Warehouses and small factories want one truck that carries pallets between stations by itself, and that a worker can still step onto and drive when a job falls outside the routes. They need a driverless low-lift pallet truck with a place for a standing rider. It works indoors on concrete at 5 to 40 °C, among people on foot, and goes through doors and into 3 t goods lifts with its load and rider.

The seller is a mobile-robot builder with its own plate and welding shop. It has no foundry or press line, and two fitters do the assembly. Each truck should cost no more than €18,000 to build, with at most €60,000 of tools for the whole product.

| Need | Target or limit |
|---|---|
| Volume | 200 a year |
| Payload | 2,000 kg, centred 600 mm from the fork heel |
| Pallets | 1,200 × 800 (EN 13698-1) and 1,200 × 1,000; openings 100 high; on the first, 227.5 wide on each side of a 145 block |
| Pallet off the floor | 90 mm or more, within 4 s at full load |
| Speed | 5 km/h driverless, 6 km/h ridden |
| Ramps | 3%, short |
| Stopping | 1.0 m from 5 km/h, full load, dry level floor |
| Size | 2,500 long, 1,100 wide, 2,500 high |
| Truck's mass | 850 kg |
| Rider | 150 kg; step up 170 mm or less |
| Rider's side support | 900 N outward or downward at its end |
| Navigation marks on site | on walls, 2,100 to 2,400 mm above the floor |
| Supply | 24 V, to suit docking chargers of 100 A; an 8-hour shift, moving 30% of the time |
| Standards | ISO 3691-1 and ISO 3691-4 |

**Design reasoning**

I start with the heaviest case: 2,000 kg of goods, 850 kg of truck and a 150 kg rider, 3,000 kg in all, or 29.4 kN. Rolling at 2% and a 3% ramp together ask for 1.47 kN at the driven tyre.

**The load has to stand between the wheels**

A short truck with its front wheels at the fork heel would have to balance 2,000 kg × 0.6 m = 1,200 kg m. An 850 kg truck would need its centre of mass 1.4 m behind the heel, and the length limit leaves only 1.35 m there behind a 1,150 mm fork. So the forks get their own rollers near the tips.

The opening is 100 high, so the lowered forks are 85 high. Each is 180 wide, with 550 over both, which leaves 22 mm or more to the pallet's blocks. An 82 mm roller fits within that height, in an opening in the fork's top, on a rocker of 140 mm, which swings down to lift the tip. Levers of 180 mm at the heel push a bar in each fork, and the bar turns the rocker by a 32 mm horn. The levers' cranks have the same ratio to the levers as horn to rocker, so heel and tip rise together by 120 mm. The fork's top ends at 205, and the pallet hangs 105 off the floor.

With the forks down the rollers stand 1,510 in front of the drive wheel and take 1,160/1,510 of the payload, about 15 kN. With the frame's share I count 8.2 kN on each roller. The bar's thrust is then 8.2 × 140/32 = 36 kN. A 35 mm square bar, 1,011 between its pins, buckles at about 250 kN.

One cylinder lifts everything: 19.6 kN of goods and about 3 kN of load frame and battery. On a 50 mm bore that is 115 bar, and the lift is rated at 140. At 39 mm/s the stroke takes 3.1 s. A regulator of 6.6 l/min holds sinking to 56 mm/s at any load.

**A wheel that must steer, drive and brake**

Two fixed drive wheels with different speeds would save the steering gear. But the load rollers can't swivel, so the truck turns about a point on their axis, and its other end must move sideways. Fixed wheels there would scrub. I use one steered drive wheel of 254 × 100 on the centre line, with a sprung castor on each side.

The brake acts on this wheel alone. Its 20 N m through 24.1:1 on a 127 mm radius makes 3.8 kN, which stops 2,850 kg from 5 km/h in 0.72 m, without the brake's delay and the motor's inertia. That asks for about 8 kN on the tyre at a grip of 0.48. A spring strong enough for that would lift the castors of the empty truck, which has about 6 kN at this end by estimate. So the drive plate is bolted to the frame, and the payload presses the wheel down: about 4 kN of truck plus 3.9 kN of payload with the forks raised. The castors only steady the truck, and shims come out above them as the tyre wears.

The 7.1 N m motor gives 7.1 × 24.1 × 0.92 = 157 N m at the wheel, and 320 N m for short times. The ramp needs 1.47 kN × 0.127 m = 187 N m, so it is a short overload. At 3,350 rpm the truck does 6.7 km/h. The motor stands still on the drive plate, so its cables don't twist when the wheel steers. The 20 mm plate spans 510 between its seats. At the wheel's full rating, 15,300 × 510/4 over 165 × 20²/6 is 177 MPa beside the motor's bore.

Turning the wheel on the spot at its full rating of 15.3 kN takes about 0.7 × 15.3 kN × 0.1 m/4 = 268 N m. The servo's 2.39 N m through 200:1 at 90% gives 430. A slewing ball bearing carries the gearbox. A separate encoder on the ring gear tells the safety circuit the wheel's angle.

**Eyes above, rider behind**

The marks lie above 2,100, so the navigation lidar goes on top, and its scan window spans 2,246 to 2,266. The gantry could stand on the battery housing, but every sensor would then rise 120 mm with the load. I stand two posts of 80 × 50 × 4 on the drive frame and let the housing rise between them. They are cranked 350 toward the forks, so that the control box hangs over the battery and not over the rider's hands.

The rider stands on a folding platform with its tread at 145. Its rim ends 95 above the floor, clear of the low scanners' slits at 68 to 88. Two padded arms swing up beside the rider. With 900 N outward on a raised pad's end, the 25 mm axle sees 900 × 526 / 1,534 = 309 MPa. S355 bar over 16 mm thick yields at 345, too thin a margin for a rider's support, and a thicker axle would need larger lugs and a larger tiller surround. So the axle is turned from 40 mm plate of S690QL, which yields at 690. The arm's 28 mm tube is S355, which yields at 355 in its wall. A 4 mm wall would see 297 MPa, so it is 6 mm thick and sees 900 × 526 / 1,925 = 246 MPa. A sprung 16 mm bolt locks each arm up. The tiller steers by wire, and under a rider's control the truck travels only with it tilted between 10 and 70 degrees.

**Making 200 a year**

The frames are S355 plate, laser-cut, bent where needed, and welded. Pivot seats are reamed in line after welding, so the side walls have openings for the reaming bar. Shims take up what welding leaves in the forked joints.

The drive cover is about 680 wide and 520 high. An injection tool of that size would take most of the tool budget, so the cover and deck are vacuum-formed from ABS, with open shapes and large radii. Only the tiller's surround and boot, both small, are moulded. Gearboxes, motors, wheels, cylinder, power pack, battery, scanners and tiller head are bought, since the shop can't make them at this volume for the price.

**Cables across a moving joint**

The battery rides on the load frame, while the controllers stay on the drive frame. Its two 13 mm cables must bend no tighter than 7.5 diameters, or 97.5 mm. They hang in a half circle of about 120 mm radius between two clamps. The moving clamp goes from 60 below the fixed one to 60 above, so the free length is π × 120 + 60 = 437 mm. The forks' sensor leads hang in a smaller bow. The trunks up to the control box run inside the posts.

**Assembly and service**

The castors, scanners and posts go on the drive frame first. The drive unit is built on its plate and lowered onto two dowels, then the controllers and power pack follow. The load frame comes up from the front, its cables are clamped, and the pins go in by hand. Then come the top plate, covers, arms, tiller and platform, and the control box, wired on a bench. The battery slides in last through a door on the left and comes out the same way. The isolator hangs under the top plate, so the deck lifts off without it once its knob and the tiller's head are off.

**Check**

- Payload: to be tested. I estimate 150 MPa in the forks, and up to 330 MPa at the edge of the rocker's bore when raised, the most heavily stressed spot in the lift's plates. S355 yields at 355 there, so the rocker arms are cut from S690QL, at 690, which costs more and is harder to weld. The 20 mm pins at the bar's ends bend at 18,000 × 15.75 / 785 = 361 MPa, so their 42CrMo4 has to be ordered quenched and tempered.
- Pallets: met on the 800 wide one, 85 high in a 100 opening. The 1,000 wide one is to be tested, since its blocks and bottom boards aren't given; the buyer has to supply its drawing first. The price is only 13 mm of floor clearance under the lowered rocker eyes.
- Lift: met, 105 mm off the floor; 3.1 s by calculation.
- Speed: met with the drive wheel leading, 6.7 km/h available; software has to hold 5 when driverless. With the forks leading it must hold less, so that way round the speed stays open: either more wheels get brakes and the truck travels with its forks raised, or the buyer accepts less, which is still to be asked.
- Ramp: met for short runs, 187 of 320 N m.
- Stopping: 0.72 m by calculation, without the brake's delay and the motor's inertia, so to be tested. Only one wheel brakes, so a wet floor lengthens it. Braking with the forks leading can too, because it takes weight off that wheel. That way round, software has to hold the truck to a speed at which brake tests show a stop within 1.0 m, and to 0.3 m/s when it is driverless with the forks down, since they hide the way ahead from the low scanners. The scanners' fields have to allow for a wet floor. Neither these limits nor the fields' sizes are in the model yet.
- Size: met. Length is 2,266 with the platform down and 2,373 with the arms raised, and 10 more at half lift. Height is 2,272. Width is 854 over the corner scanners. Looped beside the left post, the service lead would make it 975 and could snag, so it stays inside the control box, and the light strips' leads run inside the posts.
- Mass: about 770 kg by estimate, to be weighed. With load and rider that makes 2,920 kg in a 3 t lift.
- Rider: step met at 145; 150 kg to be tested.
- Side support: 309 of 690 MPa in the axle and 246 of 355 in the tube by calculation, to be tested.
- Navigation marks: met, scan at 2,246 to 2,266.
- Supply: 24 V and 100 A contacts, met. The battery holds 24 × 160 = 3.8 kWh, or 480 W over 8 hours. I expect to draw about that, which would run it flat, so software has to send the truck to its charger once a shift: 20 minutes at 100 A return 33 Ah, a fifth of the charge. The shift is to be tested.
- Standards, and work at 5 to 40 °C: to be tested. On foot the short tiller doesn't lead the truck, so it only creeps at 0.3 m/s.
- Volume: to be tested. The processes need few tools, but two fitters at 1,600 hours a year have only 16 hours for each truck. The assembly time has to be worked out step by step against that.
- Cost and tools: not costed, so neither €18,000 for a truck nor €60,000 for tools is shown. Formed covers and welded plate keep the tools few, but parts, hours and moulds have to be priced before release.

design.py (build123d, millimetres) builds the pieces and their assembly, and ends with product, the parts list, where each made piece names the folder of its shop programs. Part 1 of 5:

FILE: design.py
"""Autonomous ride-on pallet truck, 2 t. X runs across the truck, +Y toward the fork tips; the origin is on the floor under the steering axis."""

from functools import cache
from math import acos, asin, atan2, cos, degrees, dist, hypot, pi, radians, sin, sqrt, tan

from build123d import *


SIDES = (-1, 1)
DOWEL_PRESS = 0.02  # holes for dowels and bearing rings are this much under size
CUT, KEEP = Mode.SUBTRACT, Mode.INTERSECT

# Drive frame
FRAME_X, FRAME_T, FRAME_R = 335, 8, 16  # half width, plate, inside bend radius
BULK_Y, BULK_FOOT, BULK_TOP = 162, 60, 767  # rear face, lower and upper edge
WALL_Y, WALL_X = BULK_Y - FRAME_T, FRAME_X - FRAME_T
TOP_Z = BULK_TOP + FRAME_T
SKIRT_X, SKIRT_Y, SKIRT_R, SKIRT_END = 380, -190, 200, 70
SKIRT_FOOT, SKIRT_TOP, EAR_TOP, EAR_ANGLE = 45, 240, 410, 36
SKIRT_CENTRE = (SKIRT_X - SKIRT_R, SKIRT_Y + SKIRT_R)
SHELF_Z, SHELF_T, SHELF_X = 150, 20, 165
SHELF_TOP = SHELF_Z + SHELF_T
LEDGE, LEDGE_LENGTH, LEDGE_PITCH, LEDGE_Y, LID_LEDGE_Y = 25, 150, 100, 60, 400
LEDGE_X = WALL_X - LEDGE / 2
CASTER_X, CASTER_Y, CASTER_D, CASTER_TRAIL, CASTER_HOLES = 255, 10, 100, 35, (80, 60)
CASTER_PIVOT, CASTER_BUMP, CASTER_STOP_R, CASTER_SHIM, CASTER_PLATE = (-82, 40), 12, 40, 3, (104, 84, 7)
CASTER_SPRING_Y, CASTER_SPRING_Z, CASTER_TOP = -42, (49, 108), SHELF_Z - 2 * CASTER_SHIM
CASTER_SWING = degrees(CASTER_BUMP / (CASTER_TRAIL - CASTER_PIVOT[0]))
SEAT, SEAT_PITCH, SEAT_THREAD, SEAT_HOLE, SEAT_DOWEL, SEAT_DOWEL_DEPTH, CROSS_RIB = (30, 100), 68, 25, 32, 10, 20, (490, 50, 12)
SCANNER_AT, SCANNER_PITCH, SCAN_SLOT, SCAN_ANGLE = (200, -125), 44, (68, 88), 30
SIDE_SCANNER_AT, SIDE_SCANNER_Z, SIDE_SCANNER_LEAD_Z = (290, 197), 124, 190  # they scan 52 above the floor, under post and battery housing
PLATFORM_SENSOR, EDGE_LEAD, EDGE_HOLE, LIFT_SENSORS = (-165, 205), (-10, 115), 16, ((-275, 219), (-275, 331))

# Drive and steering unit
WHEEL_D, WHEEL_W, WHEEL_PCD, RIM_D = 254, 100, 100, 200
AXLE_Z = WHEEL_D / 2
HELICAL, BEVEL, LAYSHAFT_X = 3.5, 6.886, 70  # 24.1 : 1 in all
MODULE, RING_TEETH, PINION_TEETH, BACKLASH, PLANETARY = 3, 90, 18, 0.15, 40
PINION_X = MODULE * (RING_TEETH + PINION_TEETH) / 2
RING_Z, RING_T, RING_BORE, RING_LEAD, PINION_Z, PINION_T = 287, 20, 190, 3, 285, 24
SLEW_H, SLEW_OUTER_PCD, SLEW_INNER_PCD, SLEW_SPIGOT, PILOT_PLAY = 28, 217, 139, 4, 0.04
SLEW_Z = RING_Z + RING_T
DRIVE_Z, DRIVE_T = SLEW_Z + SLEW_H, 20
DRIVE_TOP = DRIVE_Z + DRIVE_T
MOTOR_PILOT, MOTOR_HOLES, MOTOR_H, BRAKE_H, BRAKE_PCD = 100, 152, 255, 55, 112
STEER_PILOT, STEER_HOLES, STEER_H, SERVO_HOLES, SERVO_H = 70, 70, 120, 64, 150
KEY_LENGTH, MOTOR_KEYS, SERVO_KEY = 20, (-56, MOTOR_H + 3), -26
ENCODER_AT, ENCODER_D, ENCODER_H, ENCODER_FLANGE, MEASURING_T = (-PINION_X, 0), 58, 66, 6, 12

# Lift linkage; points are (y, z) with the forks down
LIFT, LINK, LUG_REACH = 120, 180, 40
PIN_D, PIN_PLAY, PIN_PRESS, BUSH_D, BUSH_FLANGE, GROOVE_D, CLIP_T = 20, 0.04, 0.04, 23, 1.5, 15, 1.5
CHEEK_T, EYE_T, EYE_GAP, CLIP_GAP, PIN_END, SHIM_T = 15, 25, 29, 0.5, 2, 1.5
PIN_HEAD, PIN_NOTCH, KEEPER_R = (26, 4), 9, 16
CHEEK_X, CLEVIS = (EYE_GAP + CHEEK_T) / 2, EYE_GAP + 2 * CHEEK_T
SWING = asin(LIFT / 2 / LINK)
RUN = (LINK * cos(SWING), -LIFT / 2)
PIVOT_Y = BULK_Y + LUG_REACH
LEVER_PIVOT, LINK_PIVOT, CYLINDER_FOOT, CYLINDER_HEAD = (PIVOT_Y, 154), (PIVOT_Y, 690), (PIVOT_Y, 250), (PIVOT_Y, 530)
HEEL_PIVOT, LINK_END = [(y + RUN[0], z + RUN[1]) for y, z in (LEVER_PIVOT, LINK_PIVOT)]
ROLLER_D, ROLLER_W, ROCKER, HORN, ROCKER_PIVOT, ARM_X = 82, 126, 140, 32, (1370, 35), 73
TILT = asin((ROLLER_D / 2 - ROCKER_PIVOT[1]) / ROCKER)
ROCKER_RUN, HORN_RUN = (ROCKER * cos(TILT), ROCKER * sin(TILT)), (-HORN * sin(TILT), HORN * cos(TILT))
ROLLER_AXLE, HORN_PIN = [(ROCKER_PIVOT[0] + y, ROCKER_PIVOT[1] + z) for y, z in (ROCKER_RUN, HORN_RUN)]
CRANK = LINK * HORN / ROCKER  # this ratio keeps the forks level all the way up
CRANK_RUN = (RUN[0] - CRANK * sin(SWING), RUN[1] - CRANK * cos(SWING))
CRANK_PIN = (LEVER_PIVOT[0] + CRANK_RUN[0], LEVER_PIVOT[1] + CRANK_RUN[1])
BAR, EYE_TAIL, STUD_HEAD, STUD_LENGTH, STUD_FREE, STUD_D, RELIEF = 35, 60, 12, 65, 25, 24, 6
BAR_Z, EYE_DROP = CRANK_PIN[1], HORN_PIN[1] - CRANK_PIN[1]  # the bar's thrust, 36 kN, runs through the stud
BAR_Y = CRANK_PIN[0] + EYE_TAIL + STUD_HEAD + STUD_FREE
BAR_LENGTH = HORN_PIN[0] - EYE_TAIL - BAR_Y
SHAFT_D, SHAFT_AT, LINK_X, LINK_TUBE_D, LINK_TUBE_AT = 50, (85, -36), 281, 32, (0.7 * RUN[0], 0.7 * RUN[1])
BRIDGE, ROCKER_NOSE, SHAFT_WALL, LINK_TUBE_WALL, BAR_THREAD, BAR_HOLE = (32, 92, -10, 25), 22, 8, 5, 48, 61
LEVER_LUG_H, ROLLER_BEARING_W, ROLLER_TUBE = 110, 14, (25, 2)
ROCKER_EYE_R, ROCKER_EYE_OFFSET, HORN_PIN_WAY = 22, 8, PIN_HEAD[0] + 1  # the eye is deeper toward the heel, where its pin bears
CROSS_RIB_Z = [LEVER_PIVOT[1] + s * (LEVER_LUG_H + CROSS_RIB[2]) / 2 for s in SIDES]

# Load frame
HOUSING_Y, HEEL_Y, HOUSING_FOOT, HOUSING_TOP, LID_T = 205, 560, 60, 892, 3
BACK_Y = HEEL_Y - FRAME_T
APRON_Y, APRON_R, APRON_KNEE, APRON_LIP = 248, 50, 762, (203, 742)
FLOOR_Z, ROOF_Z, PARTITION_Y = 215, 553, 280
FLOOR_TOP, ROOF_TOP = FLOOR_Z + FRAME_T, ROOF_Z + FRAME_T
BATTERY, BATTERY_Y, HEEL_SENSOR_Z = (640, 226, 322), 405, 95  # the heel sensor faces the middle block and the cross board of a pallet to EN 13698-1
BATTERY_AT, BATTERY_SCREWS, PLUG_D = (WALL_X - BATTERY[0] / 2, BATTERY_Y, FLOOR_TOP), ((370, 300), (370, 520)), 50
DOOR, DOOR_T, DOOR_Z, DOOR_HOLES = (256, 394), 3, (FLOOR_TOP + ROOF_Z) / 2, (220, 370)
CHARGE_AT, CHARGE_HOLES, CHARGE_LEAD, CHARGE_SEAT = (440, 760), (130, 70), 30, 5
REAMER_WAY = 32
PLUG_AT, PLUG_BASE, PLUG_H, MAIN_FUSE_AT, CHARGE_CONTACTOR_AT = (70, 440), (54, 100), 60, (-80, 480), (-190, 500)
CLAMP_AT, CLAMP_PITCH, CLAMP_H, CLAMP_LIFT, MAINS_D, MAINS_PITCH = (-200, 354), 52, 22, 11, 13, 24
LOOP_W, LOOP_Y, LOOP_Z, LOOP_LEG, LOOP_KNEE, MAINS_R = 240, 239, 475, 10, 20, 42  # the battery's cables hang between a clamp on each frame
LOOP_X, HOUSING_CLAMP, FRAME_CLAMP = CLAMP_LIFT - WALL_X, (LOOP_Y, LOOP_Z), (LOOP_Y, LOOP_Z + LIFT / 2)
CLAMP_LUG_X, CLAMP_LUG_H = LOOP_X + LOOP_W + CLAMP_LIFT, 30
CONDUIT_D, CONDUIT_WALL, CONDUIT_X, CONDUIT_ENDS = 13, 1, 72, (430, 1550)
FORK_X, FORK_W, FORK_LENGTH, FORK_TOP, FORK_FOOT, FORK_T, FORK_ROOT = 185, 180, 1150, 85, 28, 6, 415
TIP_Y = HEEL_Y + FORK_LENGTH
SHAFT_END, CONDUIT_Z = FORK_X + CLEVIS / 2 + 8, FORK_TOP - FORK_T - CONDUIT_D / 2
NOSE_Y, NOSE_R, TIP_SENSOR_Z, RIB_X, RIB_T = TIP_Y - 112, 55, 63, 54, 8

# Covers
COVER_X, COVER_Y, COVER_T, COVER_FOOT, COVER_TOP, FLANK, CHEEK, FACE_X = 343, -12, 4, 245, 765, 20, 7, 170
COVER_EDGE, COVER_SCREWS = (-90, -15), ((-76, 450), (-48, 660))  # y of the rear edge below and above; (y, z)
COVER_ROWS = [(225, -175, 60), (265, -175, 60), (305, -175, 60), (345, -175, 60), (385, -175, 60), (425, -175, 60), (465, -175, 64), (505, -175, 88),
              (545, -175, 108), (585, -175, 110), (625, -173, 110), (665, -168, 108), (705, -159, 103), (745, -145, 95), (785, -127, 86)]  # z, front, corner radius
DECK_FOOT, DECK_TOP, DECK_FRONT, DECK_BACK, DECK_DRAFT, DECK_EDGE_R = 770, 859, -143, 175, 4, 16
DECK_KNEE, DECK_SLOPE, NOTCH_GAP, NOTCH_R = 30, 14, 2, 6.5
DECK_SCREWS, ISOLATOR_AT, KEY_AT = [(s * x, y) for s in SIDES for x, y in ((285, 75), (110, 140))], (240, -20), (-170, 80)
ISOLATOR_H, ISOLATOR_PITCH, ISOLATOR_HOLE, KNOB_Z = 46, 50, 25, 856
SURROUND_X, SURROUND_FOOT, SURROUND_TOP, SURROUND_FRONT, SURROUND_BACK, SURROUND_T, NOTCH_Y = 120, 682, 850, -184, -72, 3, -108
DISPLAY, DISPLAY_BODY, DISPLAY_Z, SURROUND_SCREW_Z, DRAFT = (176, 48), (132, 32), 816, 716, 1

# Tiller
TILLER_Y, TILLER_Z, TILLER_FOLD, TILLER_SWING = 15, 965, 80, 90  # folded and swung, the head stays 25 or more from posts and raised guard arms
NECK_H, NECK_D, NECK_FLANGE, NECK_PCD, BASE_GAP, BASE_T, SWING_STOP_R, TILLER_PIN_D = 75, 80, 10, 96, 6, 8, 32, 12
SWING_STOP_D, SWING_STOP_DEPTH, SPINDLE_BORE = 8, 26.5, 12
NECK_BEARING_W, NECK_FLOAT, NECK_TUBE = 12, 0.5, (31, 2.5)
BASE_Z = TOP_Z + NECK_H + BASE_GAP
YOKE_X, YOKE_T, TILLER_TUBE, TILLER_WALL, TILLER_CHEEK_T, TUBE_FOOT, TUBE_TOP = 13, 8, 50, 2.5, 5, 45, 150
STRUT_FOOT, STRUT_HEAD, TILLER_STOP = (-17, -15), (0, 140), (25, 0)  # from the hinge
CAM_R, DRIVE_ZONE, TILLER_SWITCH_Z, TILLER_SWITCH_SCREWS = 24, (10, 70), (-54, -25.5), ((0, -36), (0, -48))
HEAD_Z, HEAD_LEAN, HEAD_SCREWS, HEAD_FRONT_SCREW = 1075, 10, ((-12, 130), (12, 130)), (0, 130)
BOOT_D, BOOT_HOLE, BOOT_FOOT, BOOT_TOP, BOOT_SCREW_X = 160, 164, 828, 910, 43

# Platform and guard arms
PLATFORM_PIVOT, PLATFORM_LUG_X = (-215, 165), 130
TREAD_X, TREAD_Y, TREAD_R, TREAD_Z, TREAD_T, WING_Y, RIM_H, RIM_T, MAT_T = 365, -540, 160, 140, 5, -145, 40, 4, 5  # down or folded, it stays above the scanners' slits
SPRING_FOOT, SPRING_HEAD, STRUT_X = (-282, 116), (-495, 115), 10
SWITCH_MAT, SWITCH_MAT_Y, MAT_LEAD = (560, 200), -400, (-220, -330)
LEAD_D, LEAD_PITCH, LEAD_OFFSET, LEAD_LIFT, LEAD_CLAMP_H = 4, 5, 11, 16, 21
LEAD_RUN, TREAD_CLAMP_X, LUG_CLAMP_Y = (-210, TREAD_Z - TREAD_T - LEAD_LIFT), -85, -232  # the leads cross the hinge along its axis, between two clamps
TREAD_CLAMP, LUG_CLAMP = (TREAD_CLAMP_X, LEAD_RUN[0] - LEAD_OFFSET), (LUG_CLAMP_Y, EDGE_LEAD[1] - LEAD_OFFSET)
GUARD_PIVOT, GUARD_ROOT, GUARD_X, GUARD_REACH, GUARD_SLOPE, GUARD_DROP, GUARD_D, GUARD_WALL = (-160, 778), 123, 258, 162, 38, 501, 28, 6
GUARD_R, PAD, PAD_R, PAD_BORE, PAD_TOP, PAD_SCREWS = (70, 120), (52, 58, 315), 14, 28.2, 186, (308, 463)  # the last two below the pivot
GUARD_LUGS, GUARD_LUG_R, GUARD_AXLE_D, GUARD_BUSH_D, GUARD_COLLAR, GUARD_BEAM = (22.5, 72.5), 17.5, 25, 28, (34, 7), (400, 20, 40)
GUARD_UP, GUARD_OVER, GUARD_STOP_D, GUARD_STOP_R, GUARD_SWITCH, GUARD_SWITCH_GAP = 90, 2, 10, 34, (14, -40), 0.8
LEVER_T, LEVER_W, LEVER_REACH, LEVER_ANGLE = 12, 26, 48, 25
LOCK_D, LOCK_TAIL_D, LOCK_PLAY, LOCK_R, LOCK_ANGLE, LOCK_TRAVEL, LOCK_BEVEL = 16, 12, 0.12, 38, -40, 12, 40
PEG, PEG_HEAD, PEG_THREAD, PEG_SEAT = (8, 50), (13, 5.5), (6, 11), 6.5  # shoulder screw to ISO 7379
SPRING_D, SPRING_WIRE, SPRING_FREE, SPRING_FITTED, SPRING_COILS = 15.5, 1, 33, 23, 5
SPRING_X, LOCK_FACE = [x + CHEEK_T / 2 for x in GUARD_LUGS]
LEVER_X, PEG_X, GUARD_SHIM_X = LOCK_FACE + BUSH_FLANGE, LOCK_FACE - CHEEK_T - PEG[0] / 2, SPRING_X - CHEEK_T - BUSH_FLANGE - CLIP_GAP - SHIM_T
STOP_ANGLE = degrees(asin((LEVER_W + GUARD_STOP_D) / 2 / GUARD_STOP_R))

# Gantry
POST, POST_WALL, POST_R, POST_BEND_R = (50, 80), 4, 8, 240
POST_Y, POST_CRANK, POST_ANGLE, POST_FOOT, POST_KNEE, POST_TOP = 120, 350, 48, 75, 965, 1972
PAD_T, PAD_PITCH, FOOT_PADS, BOX_PADS = 10, 80, (300, 660), (1660, 1892)
POST_X, MAST_Y = FRAME_X + PAD_T + POST[0] / 2, POST_Y + POST_CRANK
STOP_Z, STRIP_Y, STRIP_Z, STRIP_LENGTH, STRIP_SCREWS, STRIP_LEAD_Z = 1120, 455, 1250, 720, (1440, 1945), 1500
STOP_PLATE, STOP_PLATE_T, STOP_PITCH, STOP_HOLE = (34, 68), 2, 52, 32
BOX_FRONT, BOX_BACK, BOX_FOOT, BOX_TOP, BOX_T = 242, 512, 1580, 1972, 3
BOX_Z = (BOX_FOOT + BOX_TOP) / 2
PANEL, PANEL_SCREWS = (640, 352), [(s * 310, BOX_Z + z) for s in SIDES for z in (-160, 0, 160)]
SCREEN, SCREEN_Z, GLASS, SCREEN_HOLES = (380, 262), 1746, (342, 218), (366, 200)
PANEL_KEY, PANEL_BUTTON, SIDE_BUTTONS = (261, 1724), (258, 1915), ((375, 1761), (350, 1661))
HOOD_X, HOOD_Y, HOOD_H, HOOD_SCREWS, EYE_SCREWS = 135, 112, 88, ((-110, 260), (110, 260)), ((-40, 150), (40, 150))
STAND_Y, STAND_X, STAND_H, STAND_FEET, LIDAR_HOLES = 440, 62, 128, (160, 76), (76, 76)
LIDAR_H, LIDAR_WINDOW, BEACON_H = 172, (146, 166), 78  # the window lies above beacon and camera
MAST_AT, MAST, MAST_H, MAST_WALL, MAST_FEET, MAST_PLATE_T = (-20, 305), 40, 180, 3, (64, 44), 4
BEACON_X, CAMERA_X, SPEAKER_Z, SPEAKER_PITCH = 30, -78, 116, 24  # from the mast's foot
SIDE_CAMERA_AT, LAMP_AT, AERIAL_AT, SIDE_AERIAL_AT, ARM_AT = (-250, 300), (290, 310), (245, 275), (290, 1597), (0, 480)
CORNER_Y, CORNER_SCREW_Z, CORNER_TOP, CORNER_SLOPE, CORNER_HOLES = 285, 1922, 2026, 45, ((30, -18), (30, 18))
BOX_HOLE, CORNER_LEAD, ARM_LEAD, EYE_LEAD = 20, (335, 1922), (0, 440), (0, 1920)  # for cables with their plugs
CLINCH_HOLE, STANDOFF_HOLE = 6.4, 7.1  # self-clinching M5
RACK_Y, RACK, RACK_SCREWS = 500, (580, 300), (550, 270)
COMPUTER_AT, COMPUTER_HOLES, BOARD_AT, BOARD, BOARD_HOLES = (-140, 1850), (216, 90), (140, 1850), (140, 100), (130, 90)
BOARD_T, BOARD_R, BOARD_OUTPUTS, BOARD_SUPPLY, BOARD_INPUT = 1.6, 3, [(24 * k, 36) for k in range(-2, 3)], (-48, -36), (24, -36)
RAIL_Z, RAIL_LENGTH, RAIL_SCREWS = 1700, 480, (-185, 185)
CONVERTER_X, CONVERTER_W, END_CLAMP_W = 125, 86, 9.5
FUSE_BLOCK_X, FUSE_BLOCK, FUSE_PITCH = 215, (40, 80, 70), 6

# Power electrics and hydraulics, (x, z) on the bulkhead
HEAT_PLATE_AT, HEAT_PLATE, HEAT_PLATE_SCREWS = (140, 565), (320, 340, 10), ((-4, 721), (285, 721), (285, 410), (104, 410))  # the screws lie clear of both motors
TRACTION_AT, TRACTION_HOLES, STEERING_AT, STEERING_HOLES = (200, 625), (122, 150), (150, 478), (116, 84)
CONTACTORS, FUSE_AT, SMALL_PITCH = ((20, 655), (85, 655)), (258, 478), 84
PUMP_AT, PUMP_PITCH, POWER_HOLE, SIGNAL_HOLE = (-175, 550), 82, (-85, 605), (-254, 285)
BULK_CLAMP, FLOOR_CLAMP = [(SIGNAL_HOLE[0] + LEAD_OFFSET, v) for v in (250, 334)]  # for the load frame's sensor leads; the last is (x, y) under the battery's floor
BOW_R, BOW_SLOPE, BOW_KNEE = 50, 40, 25  # these leads hang in a bow between the two clamps
LEAD_WAY, LEAD_WAY_D = (FLOOR_CLAMP[1] + 24, 170), 30  # (y, z) where they pass through a heel lug with their plugs
BLOCK_AT, BLOCK_PITCH, SAFETY_BLOCK_AT = (-270, 470), 134, (40, 560)  # the last is (y, z) on the right wall
PORT_D, PORT_DEPTH, CYLINDER_PORT, HOSE_R = 16.66, 12, (-48, 60), 100  # G3/8 to ISO 228; DN 6 hose to EN 853

PITCH = {3: 0.5, 4: 0.7, 5: 0.8, 6: 1, 8: 1.25, 10: 1.5, 12: 1.75, 16: 2, 18: 1, 20: 2.5, 22: 1.5, 24: 2}
WAYS = {"X": (Plane.YZ, Vector(1, 0, 0)), "Y": (Plane.XZ, Vector(0, 1, 0)), "Z": (Plane.XY, Vector(0, 0, 1))}


# Sketches and features. Across X a point is (y, z), across Y (x, z), across Z (x, y).

def outline(*corners):
    """A polygon through corners (u, v) or (u, v, radius)."""
    spans = []
    for k, corner in enumerate(corners):
        here, radius = Vector(corner[:2]), corner[2] if len(corner) > 2 else 0
        back, on = [(Vector(corners[i % len(corners)][:2]) - here).normalized() for i in (k - 1, k + 1)]
        half = acos(max(-1, min(1, back.dot(on)))) / 2
        leg = radius / tan(half)
        spans.append((here + back * leg, here + (back + on).normalized() * (radius / sin(half) - radius) if radius else None, here + on * leg))
    edges = []
    for (start, middle, end), following in zip(spans, spans[1:] + spans[:1]):
        if middle is not None:
            edges.append(Edge.make_three_point_arc(start, middle, end))
        if (following[0] - end).length > 1e-6:
            edges.append(Edge.make_line(end, following[0]))
    return Face(Wire(edges))


def belt(*circles):
    """The outline of a belt laid anticlockwise round circles (u, v, radius); a plain (u, v) is a sharp corner."""
    circles = [(*c, 0)[:3] for c in circles]
    pairs = list(zip(circles, circles[1:] + circles[:1]))
    normals = [atan2(b[1] - a[1], b[0] - a[0]) - acos((a[2] - b[2]) / dist(a[:2], b[:2])) for a, b in pairs]
    on = lambda c, angle: Vector(c[0] + c[2] * cos(angle), c[1] + c[2] * sin(angle))
    edges = []
    for k, (a, b) in enumerate(pairs):
        if a[2]:
            wrap = (normals[k] - normals[k - 1]) % (2 * pi)
            edges.append(Edge.make_three_point_arc(on(a, normals[k - 1]), on(a, normals[k] - wrap / 2), on(a, normals[k])))
        edges.append(Edge.make_line(on(a, normals[k]), on(b, normals[k])))
    return Face(Wire(edges))


def window(u0, u1, v0, v1, r=0):
    return outline((u0, v0, r), (u1, v0, r), (u1, v1, r), (u0, v1, r))


def centred(size, r=0, at=(0, 0)):
    return window(at[0] - size[0] / 2, at[0] + size[0] / 2, at[1] - size[1] / 2, at[1] + size[1] / 2, r)


def disc(d, at=(0, 0)):
    return Face(Wire.make_circle(d / 2, Plane(origin=at)))


def hexagon(flats):
    return outline(*circle_of(flats / cos(pi / 6), 6))


def both_sides(*half):
    """Corners of the right half, listed from the front to the back, and their mirror images."""
    return [*half, *[(-c[0], *c[1:]) for c in reversed(half)]]


def inset(corners, by, closed=True):
    """The corners of the line that runs a given distance to the left of the given one."""
    moved = []
    for k, c in enumerate(corners):
        here = Vector(c[:2])
        before, after = [(Vector(corners[(k + s) % len(corners)][:2]) - here).normalized() * s for s in SIDES]
        if not closed and k in (0, len(corners) - 1):
            before = after = before if k else after
        way = (before + after).normalized()
        shift = Vector(-way.Y, way.X) * (by / way.dot(after))
        radius = c[2] - (by if before.cross(after).Z > 0 else -by) if len(c) > 2 and c[2] else 0
        moved.append((c[0] + shift.X, c[1] + shift.Y, radius))
    return moved


def folded(t, *path):
    """The section of a sheet whose one face follows the path and whose metal lies to the left of it."""
    return outline(*path, *reversed(inset(path, t, closed=False)))


def grid(size, at=(0, 0)):
    return [(at[0] + i * size[0] / 2, at[1] + j * size[1] / 2) for i in SIDES for j in SIDES]


def pair(pitch, at=(0, 0), upright=False):
    return [(at[0], at[1] + s * pitch / 2) if upright else (at[0] + s * pitch / 2, at[1]) for s in SIDES]


def circle_of(pcd, count, start=0, at=(0, 0)):
    return [(at[0] + pcd / 2 * cos(a), at[1] + pcd / 2 * sin(a)) for a in (radians(start + 360 * k / count) for k in range(count))]


def slab(sketch, axis, a, b, mode=Mode.ADD, on=Location()):
    """Extrudes one or several sketches along an axis, from a to b; on shifts and turns the feature."""
    plane, way = WAYS[axis]
    faces = [on * Location(way * a) * plane.location * face for face in (sketch if isinstance(sketch, list) else [sketch])]
    extrude(faces, amount=b - a, dir=(on * Location(way)).position - on.position, mode=mode)


def rod(d, axis, a, b, at=(0, 0), mode=Mode.ADD, on=Location()):
    slab(disc(d, at), axis, a, b, mode, on)


def holes(d, axis, points, a=-3000, b=3000, on=Location()):
    slab([disc(d, p) for p in points], axis, a, b, CUT, on)


def turned(*profile, mode=Mode.ADD, on=Location()):
    """Revolves corners (radius, z) about Z."""
    revolve(on * Plane.XZ.location * outline(*profile), Axis(on), mode=mode)


def toward(point, way, x=None):
    """A place whose Z axis points the given way."""
    return Location(Plane(origin=point, z_dir=way, x_dir=x))


def hub_keyway(d, a, b):
    """For a key 6 x 6 to DIN 6885, on +X."""
    slab(window(0, d / 2 + 2.8, -3, 3), "Z", a, b, CUT)


def shaft_keyway(d, z):
    slab(window(d / 2 - 3.5, d, -3, 3), "Z", z, z + KEY_LENGTH, CUT)


def gear_outline(teeth):
    """Involute teeth of 20 degrees, the first on +X."""
    pitch = MODULE * teeth / 2
    base, root, tip = pitch * cos(radians(20)), pitch - 1.25 * MODULE, pitch + MODULE
    involute = lambda r: tan(acos(min(1, base / r))) - acos(min(1, base / r))
    half = lambda r: (pi * MODULE / 2 - BACKLASH) / 2 / pitch + involute(pitch) - involute(r)
    at = lambda r, a: Vector(r * cos(a), r * sin(a))
    radii = [root + (tip - root) * k / 8 for k in range(9)]
    edges = []
    for k in range(teeth):
        a, step = 2 * pi * k / teeth, 2 * pi / teeth
        edges += [Edge.make_spline([at(r, a - half(r)) for r in radii]),
                  Edge.make_three_point_arc(at(tip, a - half(tip)), at(tip, a), at(tip, a + half(tip))),
                  Edge.make_spline([at(r, a + half(r)) for r in reversed(radii)]),
                  Edge.make_three_point_arc(at(root, a + half(root)), at(root, a + step / 2), at(root, a + step - half(root)))]
    return Face(Wire(edges))


def flank_x(y, inside=0):
    """Where the slanted side of the cover lies at y."""
    return COVER_X + (y - COVER_Y) * tan(radians(FLANK)) - inside / cos(radians(FLANK))


def flank_corner(front, inside=0, cheek_inside=0):
    """Where that side meets the cheek beside the flat front."""
    y0 = front + cheek_inside
    y = (y0 + (flank_x(0, inside) - FACE_X) * tan(radians(CHEEK))) / (1 - tan(radians(FLANK)) * tan(radians(CHEEK)))
    return flank_x(y, inside), y


def on_flank(side, y, z, inside=0):
    return toward((side * flank_x(y, inside), y, z), (side * cos(radians(FLANK)), -sin(radians(FLANK)), 0), (0, 0, 1))


def cover_screw_places():
    return [on_flank(s, y, z) for s in SIDES for y, z in COVER_SCREWS]


def on_skirt(side):
    """The middle of a corner of the skirt, turned so that X points at the front edge of the ear."""
    return Pos(side * SKIRT_CENTRE[0], SKIRT_CENTRE[1]) * Rot(0, 0, -EAR_ANGLE if side > 0 else 180 + EAR_ANGLE)


def polar(radius, angle):
    return radius * cos(radians(angle)), radius * sin(radians(angle))


def guard_stops():
    return [polar(GUARD_STOP_R, LEVER_ANGLE + STOP_ANGLE), polar(GUARD_STOP_R, LEVER_ANGLE - GUARD_UP - GUARD_OVER - STOP_ANGLE)]


def lock_at(turn=0):
    """The lock bolt as an arm sees it that is raised by so many degrees."""
    return polar(LOCK_R, LOCK_ANGLE + turn)


def surround_screws():
    return [toward((x, SURROUND_FRONT + SURROUND_T, z), (0, -1, 0)) for x, z in pair(2 * GUARD_LUGS[1], (0, SURROUND_SCREW_Z))]


def on_slope(x, y):
    return Pos(x, y, DECK_TOP - (DECK_KNEE - y) * tan(radians(DECK_SLOPE))) * Rot(DECK_SLOPE, 0, 0)


def on_crank(x):
    """The middle of the upper face of a post's crank."""
    return Pos(x, POST_Y + (STOP_Z - POST_KNEE) * tan(radians(POST_ANGLE)), STOP_Z) * Rot(90 - POST_ANGLE, 0, 0) * Pos(0, 0, POST[1] / 2)


def pad_screws(heights, y):
    return [p for z in heights for p in pair(PAD_PITCH, (y, z), upright=True)]


def seat_points(pitch=0):
    """The dowels of both drive seats, or their screws."""
    return grid((2 * CASTER_X, pitch), (0, CASTER_Y)) if pitch else pair(2 * CASTER_X, (0, CASTER_Y))


def steering_screws():
    """Those of the steering gearbox, and of the steering encoder opposite it."""
    return [p for at in pair(2 * PINION_X) for p in grid((STEER_HOLES, STEER_HOLES), at)]


def side_scanner_leads():
    return pair(2 * SIDE_SCANNER_AT[0], (0, SIDE_SCANNER_LEAD_Z))


def door_screws():
    return grid(DOOR_HOLES, (BATTERY_Y, DOOR_Z)) + pair(DOOR_HOLES[1], (BATTERY_Y, DOOR_Z), upright=True)


def roof_unit_screws():
    return pair(SMALL_PITCH, MAIN_FUSE_AT, upright=True) + pair(SMALL_PITCH, CHARGE_CONTACTOR_AT)


def deck_plan():
    return both_sides((FACE_X, DECK_FRONT, 200), (*flank_corner(DECK_FRONT), 90), (COVER_X, COVER_Y, 100), (COVER_X, DECK_BACK, 30))


# Drive frame

def make_bulkhead():
    """Rear wall and sides of the drive compartment; the front lips carry the red cover."""
    knee = COVER_Y + (FRAME_X - flank_x(COVER_Y, COVER_T)) / tan(radians(FLANK))
    r, lip, flat = FRAME_R + FRAME_T, -105, WALL_X - FRAME_R
    path = both_sides((flank_x(lip, COVER_T), lip), (FRAME_X, knee, r), (FRAME_X, BULK_Y, r))
    with BuildPart() as p:
        slab(folded(FRAME_T, *path), "Z", SHELF_TOP, BULK_TOP)
        slab(outline((-flat + 12, BULK_FOOT, 15), (flat - 12, BULK_FOOT, 15), (flat - 12, SHELF_TOP + 1), (12 - flat, SHELF_TOP + 1)), "Y", WALL_Y, BULK_Y)
        for s in SIDES:
            slab(outline((0, s), (BULK_TOP - 329, s), (BULK_TOP - 329, -s * 45)), "Z", -20, 20, CUT, on_flank(s, lip, 330, COVER_T))
            for y, z in COVER_SCREWS:
                rod(6, "Z", -20, 0, mode=CUT, on=on_flank(s, y, z))
        holes(11, "X", pad_screws(FOOT_PADS, POST_Y))
        holes(25, "X", [(POST_Y, FOOT_PADS[1])])
        holes(6, "X", pair(BLOCK_PITCH, SAFETY_BLOCK_AT, upright=True), 0, FRAME_X)
        holes(8, "Y", HEAT_PLATE_SCREWS, WALL_Y, BULK_Y)
        holes(6, "Y", pair(BLOCK_PITCH, BLOCK_AT, upright=True), WALL_Y, BULK_Y)
        holes(11, "Y", pair(PUMP_PITCH, PUMP_AT), WALL_Y, BULK_Y)
        holes(36, "Y", [PUMP_AT], WALL_Y, BULK_Y)
        holes(18, "Y", LIFT_SENSORS, WALL_Y, BULK_Y)
        holes(44, "Y", [POWER_HOLE, SIGNAL_HOLE], WALL_Y, BULK_Y)
        holes(4, "Y", [BULK_CLAMP], WALL_Y, BULK_Y)
        holes(EDGE_HOLE, "Y", side_scanner_leads(), WALL_Y, BULK_Y)
    return p.part


def make_skirt():
    path = [(-SKIRT_X, SKIRT_END), (-SKIRT_X, SKIRT_Y, SKIRT_R), (SKIRT_X, SKIRT_Y, SKIRT_R), (SKIRT_X, SKIRT_END)]
    ear, slit = [circle_of(4 * SKIRT_R, 1, -angle, SKIRT_CENTRE)[0] for angle in (EAR_ANGLE, SCAN_ANGLE)]
    with BuildPart() as p:
        slab(folded(FRAME_T, *path), "Z", SKIRT_FOOT, EAR_TOP)
        slab(outline(*both_sides(ear, SKIRT_CENTRE)), "Z", SKIRT_TOP, EAR_TOP, CUT)
        for s in SIDES:  # slits for the low scanners
            slab(outline(*[(s * x, y) for x, y in (slit, SKIRT_CENTRE, (120, 0), (120, -400), (300, -400))]), "Z", *SCAN_SLOT, CUT)
        holes(18, "Y", [PLATFORM_SENSOR])
        holes(EDGE_HOLE, "Y", [EDGE_LEAD])
    return p.part


def skirt_inside():
    return [(SKIRT_X - FRAME_T, SKIRT_Y + FRAME_T, SKIRT_R - FRAME_T), (SKIRT_X - FRAME_T, SKIRT_END), (FRAME_X, SKIRT_END)]


def make_caster_shelf():
    with BuildPart() as p:
        slab(outline((SHELF_X, SKIRT_Y + FRAME_T), *skirt_inside(), (FRAME_X, WALL_Y, 10), (SHELF_X, WALL_Y)), "Z", -SHELF_T / 2, SHELF_T / 2)
        holes(10, "Z", grid(CASTER_HOLES, (CASTER_X, CASTER_Y)))
        holes(5.5, "Z", pair(SCANNER_PITCH, SCANNER_AT, upright=True))
        holes(20, "Z", [SCANNER_AT])
    return p.part


def make_scanner_shelf():
    """Behind the bulkhead; the scanner under it watches the flank from the skirt to the fork's tip."""
    x, y = SIDE_SCANNER_AT
    with BuildPart() as p:
        slab(outline((x - 45, BULK_Y), (x + 5, BULK_Y), (x + 30, y - 20, 8), (x + 30, y + 32, 8), (x - 30, y + 32, 8)), "Z", -FRAME_T / 2, FRAME_T / 2)
        holes(5.5, "Z", pair(SCANNER_PITCH, SIDE_SCANNER_AT, upright=True))
        holes(20, "Z", [SIDE_SCANNER_AT])
    return p.part


def make_drive_seat():
    """Stands on a shelf and carries one end of the drive plate."""
    h, pin = DRIVE_Z - SHELF_TOP, (SEAT_DOWEL - DOWEL_PRESS) / 2
    with BuildPart() as p:
        slab(centred(SEAT), "Z", -h, 0)
        for at in pair(SEAT_PITCH, upright=True):
            turned((0, -SEAT_HOLE), (5.15, 3.1 - SEAT_HOLE), (5.15, -SEAT_THREAD), (6, -SEAT_THREAD), (6, 0), (0, 0), mode=CUT, on=Pos(*at))
        turned((0, -SEAT_DOWEL_DEPTH), (pin, 3 - SEAT_DOWEL_DEPTH), (pin, 0), (0, 0), mode=CUT)
    return p.part


def make_cross_rib():
    """Two of them take the moment of the cylinder's foot across to the lever lugs and the shelves."""
    length, depth, t = CROSS_RIB
    with BuildPart() as p:
        slab(outline(*both_sides((length / 2, 0), (length / 2, 10), (length / 2 - 40, depth, 10))), "Z", -t / 2, t / 2)
    return p.part


def make_ear_cap():
    with BuildPart() as p:
        slab(outline((SHELF_X, SKIRT_Y + FRAME_T), *skirt_inside(), (FRAME_X, -20), (flank_x(-55, -1), -55), (flank_x(-55, -1), -130)), "Z", -FRAME_T / 2, FRAME_T / 2)
        slab(window(0, 400, -400, 0), "Z", -10, 10, CUT, on_skirt(1))
    return p.part


def make_ledge():
    with BuildPart() as p:
        slab(centred((LEDGE, LEDGE)), "Y", -LEDGE_LENGTH / 2, LEDGE_LENGTH / 2)
        holes(10, "Z", pair(LEDGE_PITCH, upright=True))
    return p.part


def make_top_plate():
    with BuildPart() as p:
        slab(outline(*inset(deck_plan(), 11)), "Z", 0, FRAME_T)
        slab([window(-400, 400, BULK_Y - 2, 300), window(-SURROUND_X - 2, SURROUND_X + 2, -200, NOTCH_Y, 8)], "Z", 0, FRAME_T, CUT)
        holes(11, "Z", grid((2 * LEDGE_X, LEDGE_PITCH), (0, LEDGE_Y)))
        holes(56, "Z", [(0, TILLER_Y)])
        holes(8, "Z", circle_of(NECK_PCD, 4, 45, (0, TILLER_Y)))
        holes(6, "Z", DECK_SCREWS)
        holes(5, "Z", pair(NECK_PCD, (0, TILLER_Y)))
        holes(60, "Z", [KEY_AT])
        holes(16, "Z", [ISOLATOR_AT])
        holes(6.6, "Z", pair(ISOLATOR_PITCH, ISOLATOR_AT))
    return p.part


def lug(t, bore, *circles, keeper=None):
    """A lug across X with its eye at the origin; keeper is the angle at which the screw stands that keeps the pin from turning."""
    with BuildPart() as p:
        slab(belt(*circles), "X", -t / 2, t / 2)
        holes(bore, "X", [(0, 0)])
        if keeper is not None:
            holes(5, "X", [polar(KEEPER_R, keeper)])
    return p.part


def make_lever_lug():
    return lug(EYE_T, BUSH_D, (0, 0, 25), (-LUG_REACH, LEVER_LUG_H / 2), (-LUG_REACH, -LEVER_LUG_H / 2))


def make_frame_lug():
    """One cheek of the clevis for an upper link."""
    return lug(CHEEK_T, PIN_D, (0, 0, 24), (-LUG_REACH, 24), (-LUG_REACH, -100), (-25, -100), keeper=180)


def make_foot_lug():
    """One cheek of the cylinder's foot; it stands on the lower cross rib and is slotted over the upper one."""
    _, depth, t = CROSS_RIB
    low, high = [z - CYLINDER_FOOT[1] for z in CROSS_RIB_Z]
    with BuildPart() as p:
        add(lug(CHEEK_T, PIN_D, (0, 0, 24), (-LUG_REACH, 24), (-LUG_REACH, low + t / 2), (depth - LUG_REACH, low + t / 2), (18, high, 20), keeper=180))
        slab(window(-LUG_REACH, depth - LUG_REACH, high - t / 2 - 0.2, high + t / 2 + 0.2), "X", -CHEEK_T, CHEEK_T, CUT)
    return p.part


def make_platform_lug():
    """Its front face stops the folded platform."""
    wall, drop = SKIRT_Y - PLATFORM_PIVOT[0], PLATFORM_PIVOT[1] - TREAD_Z
    with BuildPart() as p:
        slab(outline((wall, -21), (wall, 70), (-drop, 60, 12), (-drop, 12), (-21, 0), (-21, -21, 20)), "X", -EYE_T / 2, EYE_T / 2)
        holes(BUSH_D, "X", [(0, 0)])
    return p.part


def make_spring_lug():
    wall = SKIRT_Y - SPRING_FOOT[0]
    with BuildPart() as p:
        add(lug(FRAME_T, 8, (0, 0, 13), (wall, -36), (wall, 7)))
        holes(4, "X", [(LUG_CLAMP[0] - SPRING_FOOT[0], LUG_CLAMP[1] - SPRING_FOOT[1])])
    return p.part


def make_clamp_lug():
    """Stands on the bulkhead and carries the fixed end of the battery cables' loop."""
    wall, end, h = BULK_Y - LOOP_Y, CLAMP_PITCH / 2 + 8, CLAMP_LUG_H / 2
    with BuildPart() as p:
        slab(outline((wall, -h), (end, -h, 8), (end, h, 8), (wall, h)), "X", 0, FRAME_T)
        holes(5, "X", pair(CLAMP_PITCH))
    return p.part


# Drive, steering and casters

def tube(d, wall, a, b, axis="Z"):
    with BuildPart() as p:
        rod(d, axis, a, b)
        holes(d - 2 * wall, axis, [(0, 0)])
    return p.part


def make_drive_plate():
    """Bolted to the frame, so that the payload presses the wheel down. One bore centres both the motor and the slewing bearing."""
    near, far = [(CASTER_X, y, 18) for _, y in pair(SEAT[1] - 20, (0, CASTER_Y), upright=True)]
    with BuildPart() as p:
        slab(belt(*both_sides((60, -25, 105), near, far, (60, 30, 105))), "Z", 0, DRIVE_T)
        holes(MOTOR_PILOT, "Z", [(0, 0)])
        holes(STEER_PILOT, "Z", pair(2 * PINION_X))
        holes(13.5, "Z", seat_points(SEAT_PITCH))
        holes(SEAT_DOWEL + 0.2, "Z", seat_points())
        holes(10, "Z", grid((MOTOR_HOLES, MOTOR_HOLES)))
        holes(8, "Z", steering_screws())
        with Locations([(x, y, DRIVE_T) for x, y in circle_of(SLEW_INNER_PCD, 6)]):
            CounterSinkHole(4.5, 9, counter_sink_angle=90)
    return p.part


def make_ring_gear():
    with BuildPart() as p:
        slab(gear_outline(RING_TEETH), "Z", 0, RING_T)
        turned((0, 0), (RING_BORE / 2 + RING_LEAD, 0), (RING_BORE / 2, RING_LEAD), (RING_BORE / 2, RING_T), (0, RING_T), mode=CUT)
        holes(9, "Z", circle_of(SLEW_OUTER_PCD, 6, 30))
    return p.part


def make_steering_pinion():
    with BuildPart() as p:
        slab(gear_outline(PINION_TEETH), "Z", 0, PINION_T)
        holes(20, "Z", [(0, 0)])
        hub_keyway(20, 0, PINION_T)
    return p.part


def make_slewing_outer_ring():
    """Its recess, H7, sits on the gearbox's spigot."""
    seat = RING_BORE / 2
    with BuildPart() as p:
        turned((seat + 0.5, 0), (120, 0), (120, SLEW_H - 2), (90, SLEW_H - 2), (90, 19), (95, 14), (90, 9), (90, SLEW_SPIGOT + 1), (seat, SLEW_SPIGOT + 1), (seat, 0.5))
        holes(9, "Z", circle_of(SLEW_OUTER_PCD, 6, 30))
        holes(15, "Z", circle_of(SLEW_OUTER_PCD, 6, 30), 17, SLEW_H)  # DIN 974-1
    return p.part


def make_slewing_inner_ring():
    """Its spigot enters the drive plate's bore."""
    foot, pilot, top = SLEW_SPIGOT + 2, (MOTOR_PILOT - PILOT_PLAY) / 2, SLEW_H + SLEW_SPIGOT + 1
    with BuildPart() as p:
        turned((43, foot), (89.95, foot), (89.95, 9.05), (94.9, 14), (89.95, 18.95), (89.95, SLEW_H), (pilot, SLEW_H), (pilot, top - 1), (pilot - 1, top), (43, top))
        holes(8, "Z", circle_of(SLEW_INNER_PCD, 6))
    return p.part

def make_gearbox_housing():
    """Origin on the wheel's middle. Its spigot, h6, passes through the ring gear into the slewing bearing, and centres both."""
    top, pilot, spigot = RING_Z - AXLE_Z, (RING_BORE - PILOT_PLAY) / 2, SLEW_Z + SLEW_SPIGOT - AXLE_Z
    with BuildPart() as p:
        turned((0, 8), (42, 8), (50, 56), (80, 56, 6), (80, 122, 12), (0, 122), on=Rot(0, 90, 0))
        slab(window(56, 118, -42, 42, 12), "Z", 0, top - 20)
        slab(belt((0, 0, 120), (LAYSHAFT_X, 0, 61)), "Z", top - 29, top)
        turned((0, top), (pilot, top), (pilot, spigot - 1), (pilot - 1, spigot), (84, spigot), (80, top + 5), (42, top + 5), (36, top + 42), (0, top + 42))
        holes(8, "Z", circle_of(SLEW_OUTER_PCD, 6, 30), top - 15, top)
        holes(45.06, "X", [(0, 0)], 0, 116)
        holes(146, "X", [(0, 0)], 59.5, 100)
        holes(20.06, "Z", [(LAYSHAFT_X, 0)], 60, top - 8)
        holes(111, "Z", [(LAYSHAFT_X, 0)], top - 25.2, top - 15.8)
        holes(31.06, "Z", [(0, 0)], top - 25.2, top + 30.2)
        holes(29.06, "Z", [(0, 0)], top, top + 42)
    return p.part


def make_gearbox_output():
    """Wheel hub, axle and crown wheel."""
    with BuildPart() as p:
        turned((0, -22), (30, -22), (30, -10), (62, -10), (62, 7.8), (22.5, 7.8), (22.5, 84), (48, 84), (48, 78.5), (69, 81.5), (69, 96), (22.5, 96), (22.5, 115.8), (0, 115.8), on=Rot(0, 90, 0))
        holes(10, "X", circle_of(WHEEL_PCD, 5, 90), -10, 7.8)
    return p.part


def make_gearbox_layshaft():
    """Bevel pinion and helical wheel."""
    top = RING_Z - AXLE_Z
    with BuildPart() as p:
        turned((0, 48), (7.5, 48), (10, 69), (10, top - 25), (54.2, top - 25), (54.2, top - 16), (10, top - 16), (10, top - 8.2), (0, top - 8.2))
    return p.part


def make_gearbox_input():
    """A crowned spline inside lets this sleeve follow the motor's shaft, which ends 2 mm above the floor of its bore."""
    top = RING_Z - AXLE_Z
    with BuildPart() as p:
        turned((0, top - 25), (15.5, top - 25), (15.5, top + 30), (14.5, top + 30), (14.5, top + 42), (11, top + 42), (10.02, top + 41), (10.02, top + 3), (0, top + 3))
        hub_keyway(20, top + 3, top + 42)
    return p.part


def make_wheel_rim():
    w = WHEEL_W / 2
    with BuildPart() as p:
        turned((30, -22), (91, -22, 6), (91, -w), (RIM_D / 2, -w), (RIM_D / 2, w), (91, w), (91, -10, 6), (30, -10), on=Rot(0, 90, 0))
        holes(11, "X", circle_of(WHEEL_PCD, 5, 90))
    return p.part


def make_drive_tyre():
    w = WHEEL_W / 2
    with BuildPart() as p:
        turned((RIM_D / 2, -w), (WHEEL_D / 2, 3 - w, 6), (WHEEL_D / 2, w - 3, 6), (RIM_D / 2, w), on=Rot(0, 90, 0))
    return p.part


def make_traction_stator():
    with BuildPart() as p:
        slab(centred((186, 186), 18), "Z", 0, 14)
        pilot = (MOTOR_PILOT - PILOT_PLAY) / 2
        turned((0, -12), (pilot - 1, -12), (pilot, -11), (pilot, 0), (0, 0))
        turned((0, 14), (92, 14), (92, 45), (86, 45), (86, MOTOR_H - 35), (92, MOTOR_H - 35), (92, MOTOR_H, 8), (0, MOTOR_H))
        slab(window(-45, 45, -118, -80, 6), "Z", MOTOR_H - 75, MOTOR_H - 10)
        holes(11, "Z", grid((MOTOR_HOLES, MOTOR_HOLES)))
        holes(6, "Z", circle_of(BRAKE_PCD, 3), MOTOR_H - 16, MOTOR_H)
        holes(25.05, "Z", [(0, 0)])
        holes(101, "Z", [(0, 0)], 44.8, MOTOR_H - 44.8)
    return p.part


def make_traction_rotor():
    foot, top = RING_Z + 5 - DRIVE_TOP, MOTOR_H + BRAKE_H + 20
    with BuildPart() as p:
        turned((0, foot), (10, foot), (10, -20), (12.5, -20), (12.5, 45), (50, 45), (50, MOTOR_H - 45), (12.5, MOTOR_H - 45), (12.5, MOTOR_H), (10, MOTOR_H), (10, top), (0, top))
        for z in MOTOR_KEYS:
            shaft_keyway(20, z)
    return p.part


def make_brake_magnet():
    with BuildPart() as p:
        turned((14, 0), (64, 0), (64, BRAKE_H, 3), (14, BRAKE_H), (14, 18.2), (48, 18.2), (48, 7.8), (14, 7.8))
        holes(6.6, "Z", circle_of(BRAKE_PCD, 3))
        holes(4, "Z", pair(64), BRAKE_H - 12, BRAKE_H)
    return p.part


def make_brake_disc():
    with BuildPart() as p:
        add(tube(94, 37, 8, 18))
        hub_keyway(20, 8, 18)
    return p.part


def make_motor_encoder():
    with BuildPart() as p:
        slab(centred((78, 16), 6), "Z", 0, 3)
        rod(50, "Z", 0, 28)
        holes(20.2, "Z", [(0, 0)], 0, 22)
        holes(4.5, "Z", pair(64))
    return p.part


def make_steering_gearbox():
    with BuildPart() as p:
        slab(centred((90, 90), 8), "Z", 0, 12)
        rod(STEER_PILOT - 0.05, "Z", -DRIVE_T, 0)
        rod(80, "Z", 12, STEER_H - 20)
        slab(centred((80, 80), 8), "Z", STEER_H - 20, STEER_H, on=Rot(0, 0, 45))
        holes(9, "Z", grid((STEER_HOLES, STEER_HOLES)))
        holes(6, "Z", circle_of(SERVO_HOLES * sqrt(2), 4), STEER_H - 16, STEER_H)
        holes(28.05, "Z", [(0, 0)])
        holes(62, "Z", [(0, 0)], 19.8, 86.2)
    return p.part


def make_steering_output():
    foot = PINION_Z + 0.5 - DRIVE_TOP
    with BuildPart() as p:
        turned((0, foot), (10, foot), (10, foot + PINION_T - 0.5), (14, foot + PINION_T - 0.5), (14, 20), (30, 20), (30, 55), (0, 55))
        holes(6, "Z", [(0, 0)], foot, foot + 16)
        shaft_keyway(20, foot + 2)
    return p.part


def make_steering_sun():
    with BuildPart() as p:
        turned((0, 55.2), (12, 55.2), (12, 70), (30, 70), (30, 86), (14, 86), (14, STEER_H - 2), (9.5, STEER_H - 2), (9.5, STEER_H - 30), (0, STEER_H - 30))
        hub_keyway(19, STEER_H - 30, STEER_H)
    return p.part


def make_servo_stator():
    with BuildPart() as p:
        slab(centred((80, 80), 8), "Z", 0, 10)
        slab(outline(*[(x, y, 3) for x, y in circle_of(82, 8, 22.5)]), "Z", 10, SERVO_H - 28)
        rod(68, "Z", SERVO_H - 28, SERVO_H)  # absolute encoder
        holes(6.6, "Z", grid((SERVO_HOLES, SERVO_HOLES)))
        holes(19.05, "Z", [(0, 0)], 0, SERVO_H - 10)
        holes(41, "Z", [(0, 0)], 19.8, 100.2)
    return p.part


def make_servo_rotor():
    with BuildPart() as p:
        turned((0, -30), (9.5, -30), (9.5, 20), (20, 20), (20, 100), (9.5, 100), (9.5, SERVO_H - 12), (0, SERVO_H - 12))
        shaft_keyway(19, SERVO_KEY)
    return p.part


def make_steering_encoder():
    """Gives the safety block the wheel's angle from power-up on, apart from the servo; its gear passes through the pilot's bore."""
    pilot, r, foot = (STEER_PILOT - PILOT_PLAY) / 2, ENCODER_D / 2, SLEW_Z + 2 - DRIVE_TOP
    with BuildPart() as p:
        slab(centred((90, 90), 8), "Z", 0, ENCODER_FLANGE)
        turned((0, foot), (18, foot), (18, -10), (pilot - 1, -10), (pilot, -9), (pilot, 0), (r, 0), (r, ENCODER_H, 3), (0, ENCODER_H))
        holes(9, "Z", grid((STEER_HOLES, STEER_HOLES)))
        holes(12.05, "Z", [(0, 0)], foot, 20)
        holes(31, "Z", [(0, 0)], 19.9, 30.1)
    return p.part


def make_measuring_gear():
    foot = RING_Z + (RING_T - MEASURING_T) / 2 - DRIVE_TOP
    with BuildPart() as p:
        slab(gear_outline(PINION_TEETH), "Z", foot, foot + MEASURING_T)
        turned((0, foot), (6, foot), (6, 20), (15, 20), (15, 30), (0, 30))
    return p.part


def make_shaft_key():
    """As it lies in a 20 mm shaft."""
    with BuildPart() as p:
        slab(window(6.5, 12.5, -3, 3), "Z", 0, KEY_LENGTH)
    return p.part


def make_caster_shim():
    """One comes out on each side for every 3 mm that the drive tyre wears."""
    with BuildPart() as p:
        slab(centred(CASTER_PLATE[:2], 10), "Z", 0, CASTER_SHIM)
        holes(11, "Z", grid(CASTER_HOLES))
    return p.part


def make_caster_plate():
    under = CASTER_TOP - CASTER_PLATE[2]
    with BuildPart() as p:
        slab(centred(CASTER_PLATE[:2], 10), "Z", under, CASTER_TOP)
        turned((0, 120), (26, 120), (26, 125), (18, 125), (18, 131), (36, 131), (36, under), (0, under))
        holes(11, "Z", grid(CASTER_HOLES))
    return p.part


def caster_stop(turn=0):
    """The fork's stop pin as the arm sees it."""
    return circle_of(2 * CASTER_STOP_R, 1, 90 - turn, CASTER_PIVOT)[0]


def make_caster_fork():
    (y, z), seat = CASTER_PIVOT, CASTER_SPRING_Z[1]
    with BuildPart() as p:
        rod(76, "Z", 116, 130.9)
        slab(outline((-20, seat), (-20, 124), (y - 14, 124, 20), (y - 14, z - 14, 13), (y + 14, z - 14, 13), (y + 14, seat)), "X", -20.8, 20.8)
        rod(14, "X", -30, 30, CASTER_PIVOT)
        rod(8, "X", -27, 27, caster_stop())
        turned((0, 119.9), (26.05, 119.9), (26.05, 125.1), (18.05, 125.1), (18.05, 131), (0, 131), mode=CUT)
    return p.part


def make_caster_arm():
    """On a level floor its spring holds it against one end of the slot, with 800 N at the wheel; at the other end, 1500 N."""
    axle, seat = (CASTER_TRAIL, CASTER_D / 2), CASTER_SPRING_Z[0]
    with BuildPart() as p:
        for s in SIDES:
            slab(belt((*CASTER_PIVOT, 14), (*axle, 16), (*caster_stop(), 12)), "X", *sorted((s * 21, s * 27)))
        slab(window(CASTER_SPRING_Y - 22, CASTER_SPRING_Y + 22, seat - 10, seat), "X", -21, 21)
        rod(15, "X", -30, 30, axle)
        holes(14.06, "X", [CASTER_PIVOT])
        slab(belt((*caster_stop(), 4.03), (*caster_stop(CASTER_SWING), 4.03)), "X", -30, 30, CUT)
    return p.part


def make_caster_spring():
    """Die spring 40 x 64 to ISO 10243, 490 N/mm."""
    return tube(40, 8, 0, CASTER_SPRING_Z[1] - CASTER_SPRING_Z[0])


def make_caster_wheel():
    r = CASTER_D / 2
    with BuildPart() as p:
        turned((7.53, -20.8), (16, -20.8), (16, -20), (r, -20, 5), (r, 20, 5), (16, 20), (16, 20.8), (7.53, 20.8), on=Rot(0, 90, 0))
    return p.part


# Lift linkage

def make_lift_lever():
    with BuildPart() as p:
        slab(belt((0, 0, 28), (*CRANK_RUN, 21), (*RUN, 24), (*SHAFT_AT, 42)), "X", -CHEEK_T / 2, CHEEK_T / 2)
        holes(PIN_D, "X", [(0, 0), RUN, CRANK_RUN])
        holes(SHAFT_D + 0.1, "X", [SHAFT_AT])
        holes(5, "X", [(KEEPER_R, 0), *[(y - KEEPER_R, z) for y, z in (RUN, CRANK_RUN)]])
    return p.part


def make_cross_shaft():
    return tube(SHAFT_D, SHAFT_WALL, -SHAFT_END, SHAFT_END, "X")


def make_upper_link():
    with BuildPart() as p:
        slab(belt((0, 0, 22), (*RUN, 22)), "X", -EYE_T / 2, EYE_T / 2)
        holes(BUSH_D, "X", [(0, 0), RUN])
    return p.part


def make_link_tube():
    return tube(LINK_TUBE_D, LINK_TUBE_WALL, EYE_T / 2 - LINK_X, LINK_X - EYE_T / 2, "X")


def make_bar_eye():
    """Symmetric, so that the stud is set by half turns."""
    return lug(EYE_T, BUSH_D, (0, 0, 17), (25, -14), (EYE_TAIL, -14), (EYE_TAIL, 14), (25, 14))


def make_horn_eye():
    """Cranked, so that the bar passes under the fork's top."""
    return lug(EYE_T, BUSH_D, (0, 0, 17), (-EYE_TAIL, BAR / 2 - EYE_DROP), (-EYE_TAIL, -BAR / 2 - EYE_DROP))


def make_push_bar():
    with BuildPart() as p:
        slab(centred((BAR, BAR)), "Y", 0, BAR_LENGTH)
        turned((0, 0), (STUD_D / 2, 0), (STUD_D / 2, BAR_THREAD), (11, BAR_THREAD), (11, BAR_HOLE - 6.6), (0, BAR_HOLE), mode=CUT, on=Rot(-90, 0, 0))
    return p.part


def make_bar_stud():
    """Levels the fork."""
    r, top = STUD_D / 2, STUD_HEAD + STUD_LENGTH
    with BuildPart() as p:
        turned((0, 0), (r - 3, 0), (r, 3), (r, STUD_HEAD), (r - 1.5, STUD_HEAD), (r - 1.5, STUD_HEAD + RELIEF), (r, STUD_HEAD + RELIEF), (r, top - 1.5), (r - 1.5, top), (0, top))
    return p.part


def make_rocker_arm():
    (y, z), (y0, y1, _, z1) = ROCKER_RUN, BRIDGE
    with BuildPart() as p:
        slab(belt((-ROCKER_EYE_OFFSET, 0, ROCKER_EYE_R), (y + ROCKER_NOSE - 8, z - 9, 8), (y + ROCKER_NOSE - 8, z + 9, 8), (y1, z1, 4), (y0, z1, 4)), "X", -CHEEK_T / 2, CHEEK_T / 2)
        holes(HORN_PIN_WAY, "X", [HORN_RUN])  # a hollow in the upper edge lets the horn's pin pass
        holes(BUSH_D, "X", [(0, 0)])
        holes(PIN_D, "X", [ROCKER_RUN])
        holes(6, "Y", [(0, z)], y, y + 30)
    return p.part


def make_rocker_horn():
    y0, y1, z0, z1 = BRIDGE
    with BuildPart() as p:
        slab(belt((*HORN_RUN, 17), (y0 - 12, z0 + 2), (y0, z0 + 2), (y0, z1), (y1 - 6, z1), (y1 - 6, z1 + 8)), "X", -CHEEK_T / 2, CHEEK_T / 2)
        holes(PIN_D, "X", [HORN_RUN])
        holes(5, "X", [(HORN_RUN[0] + KEEPER_R, HORN_RUN[1])])
    return p.part
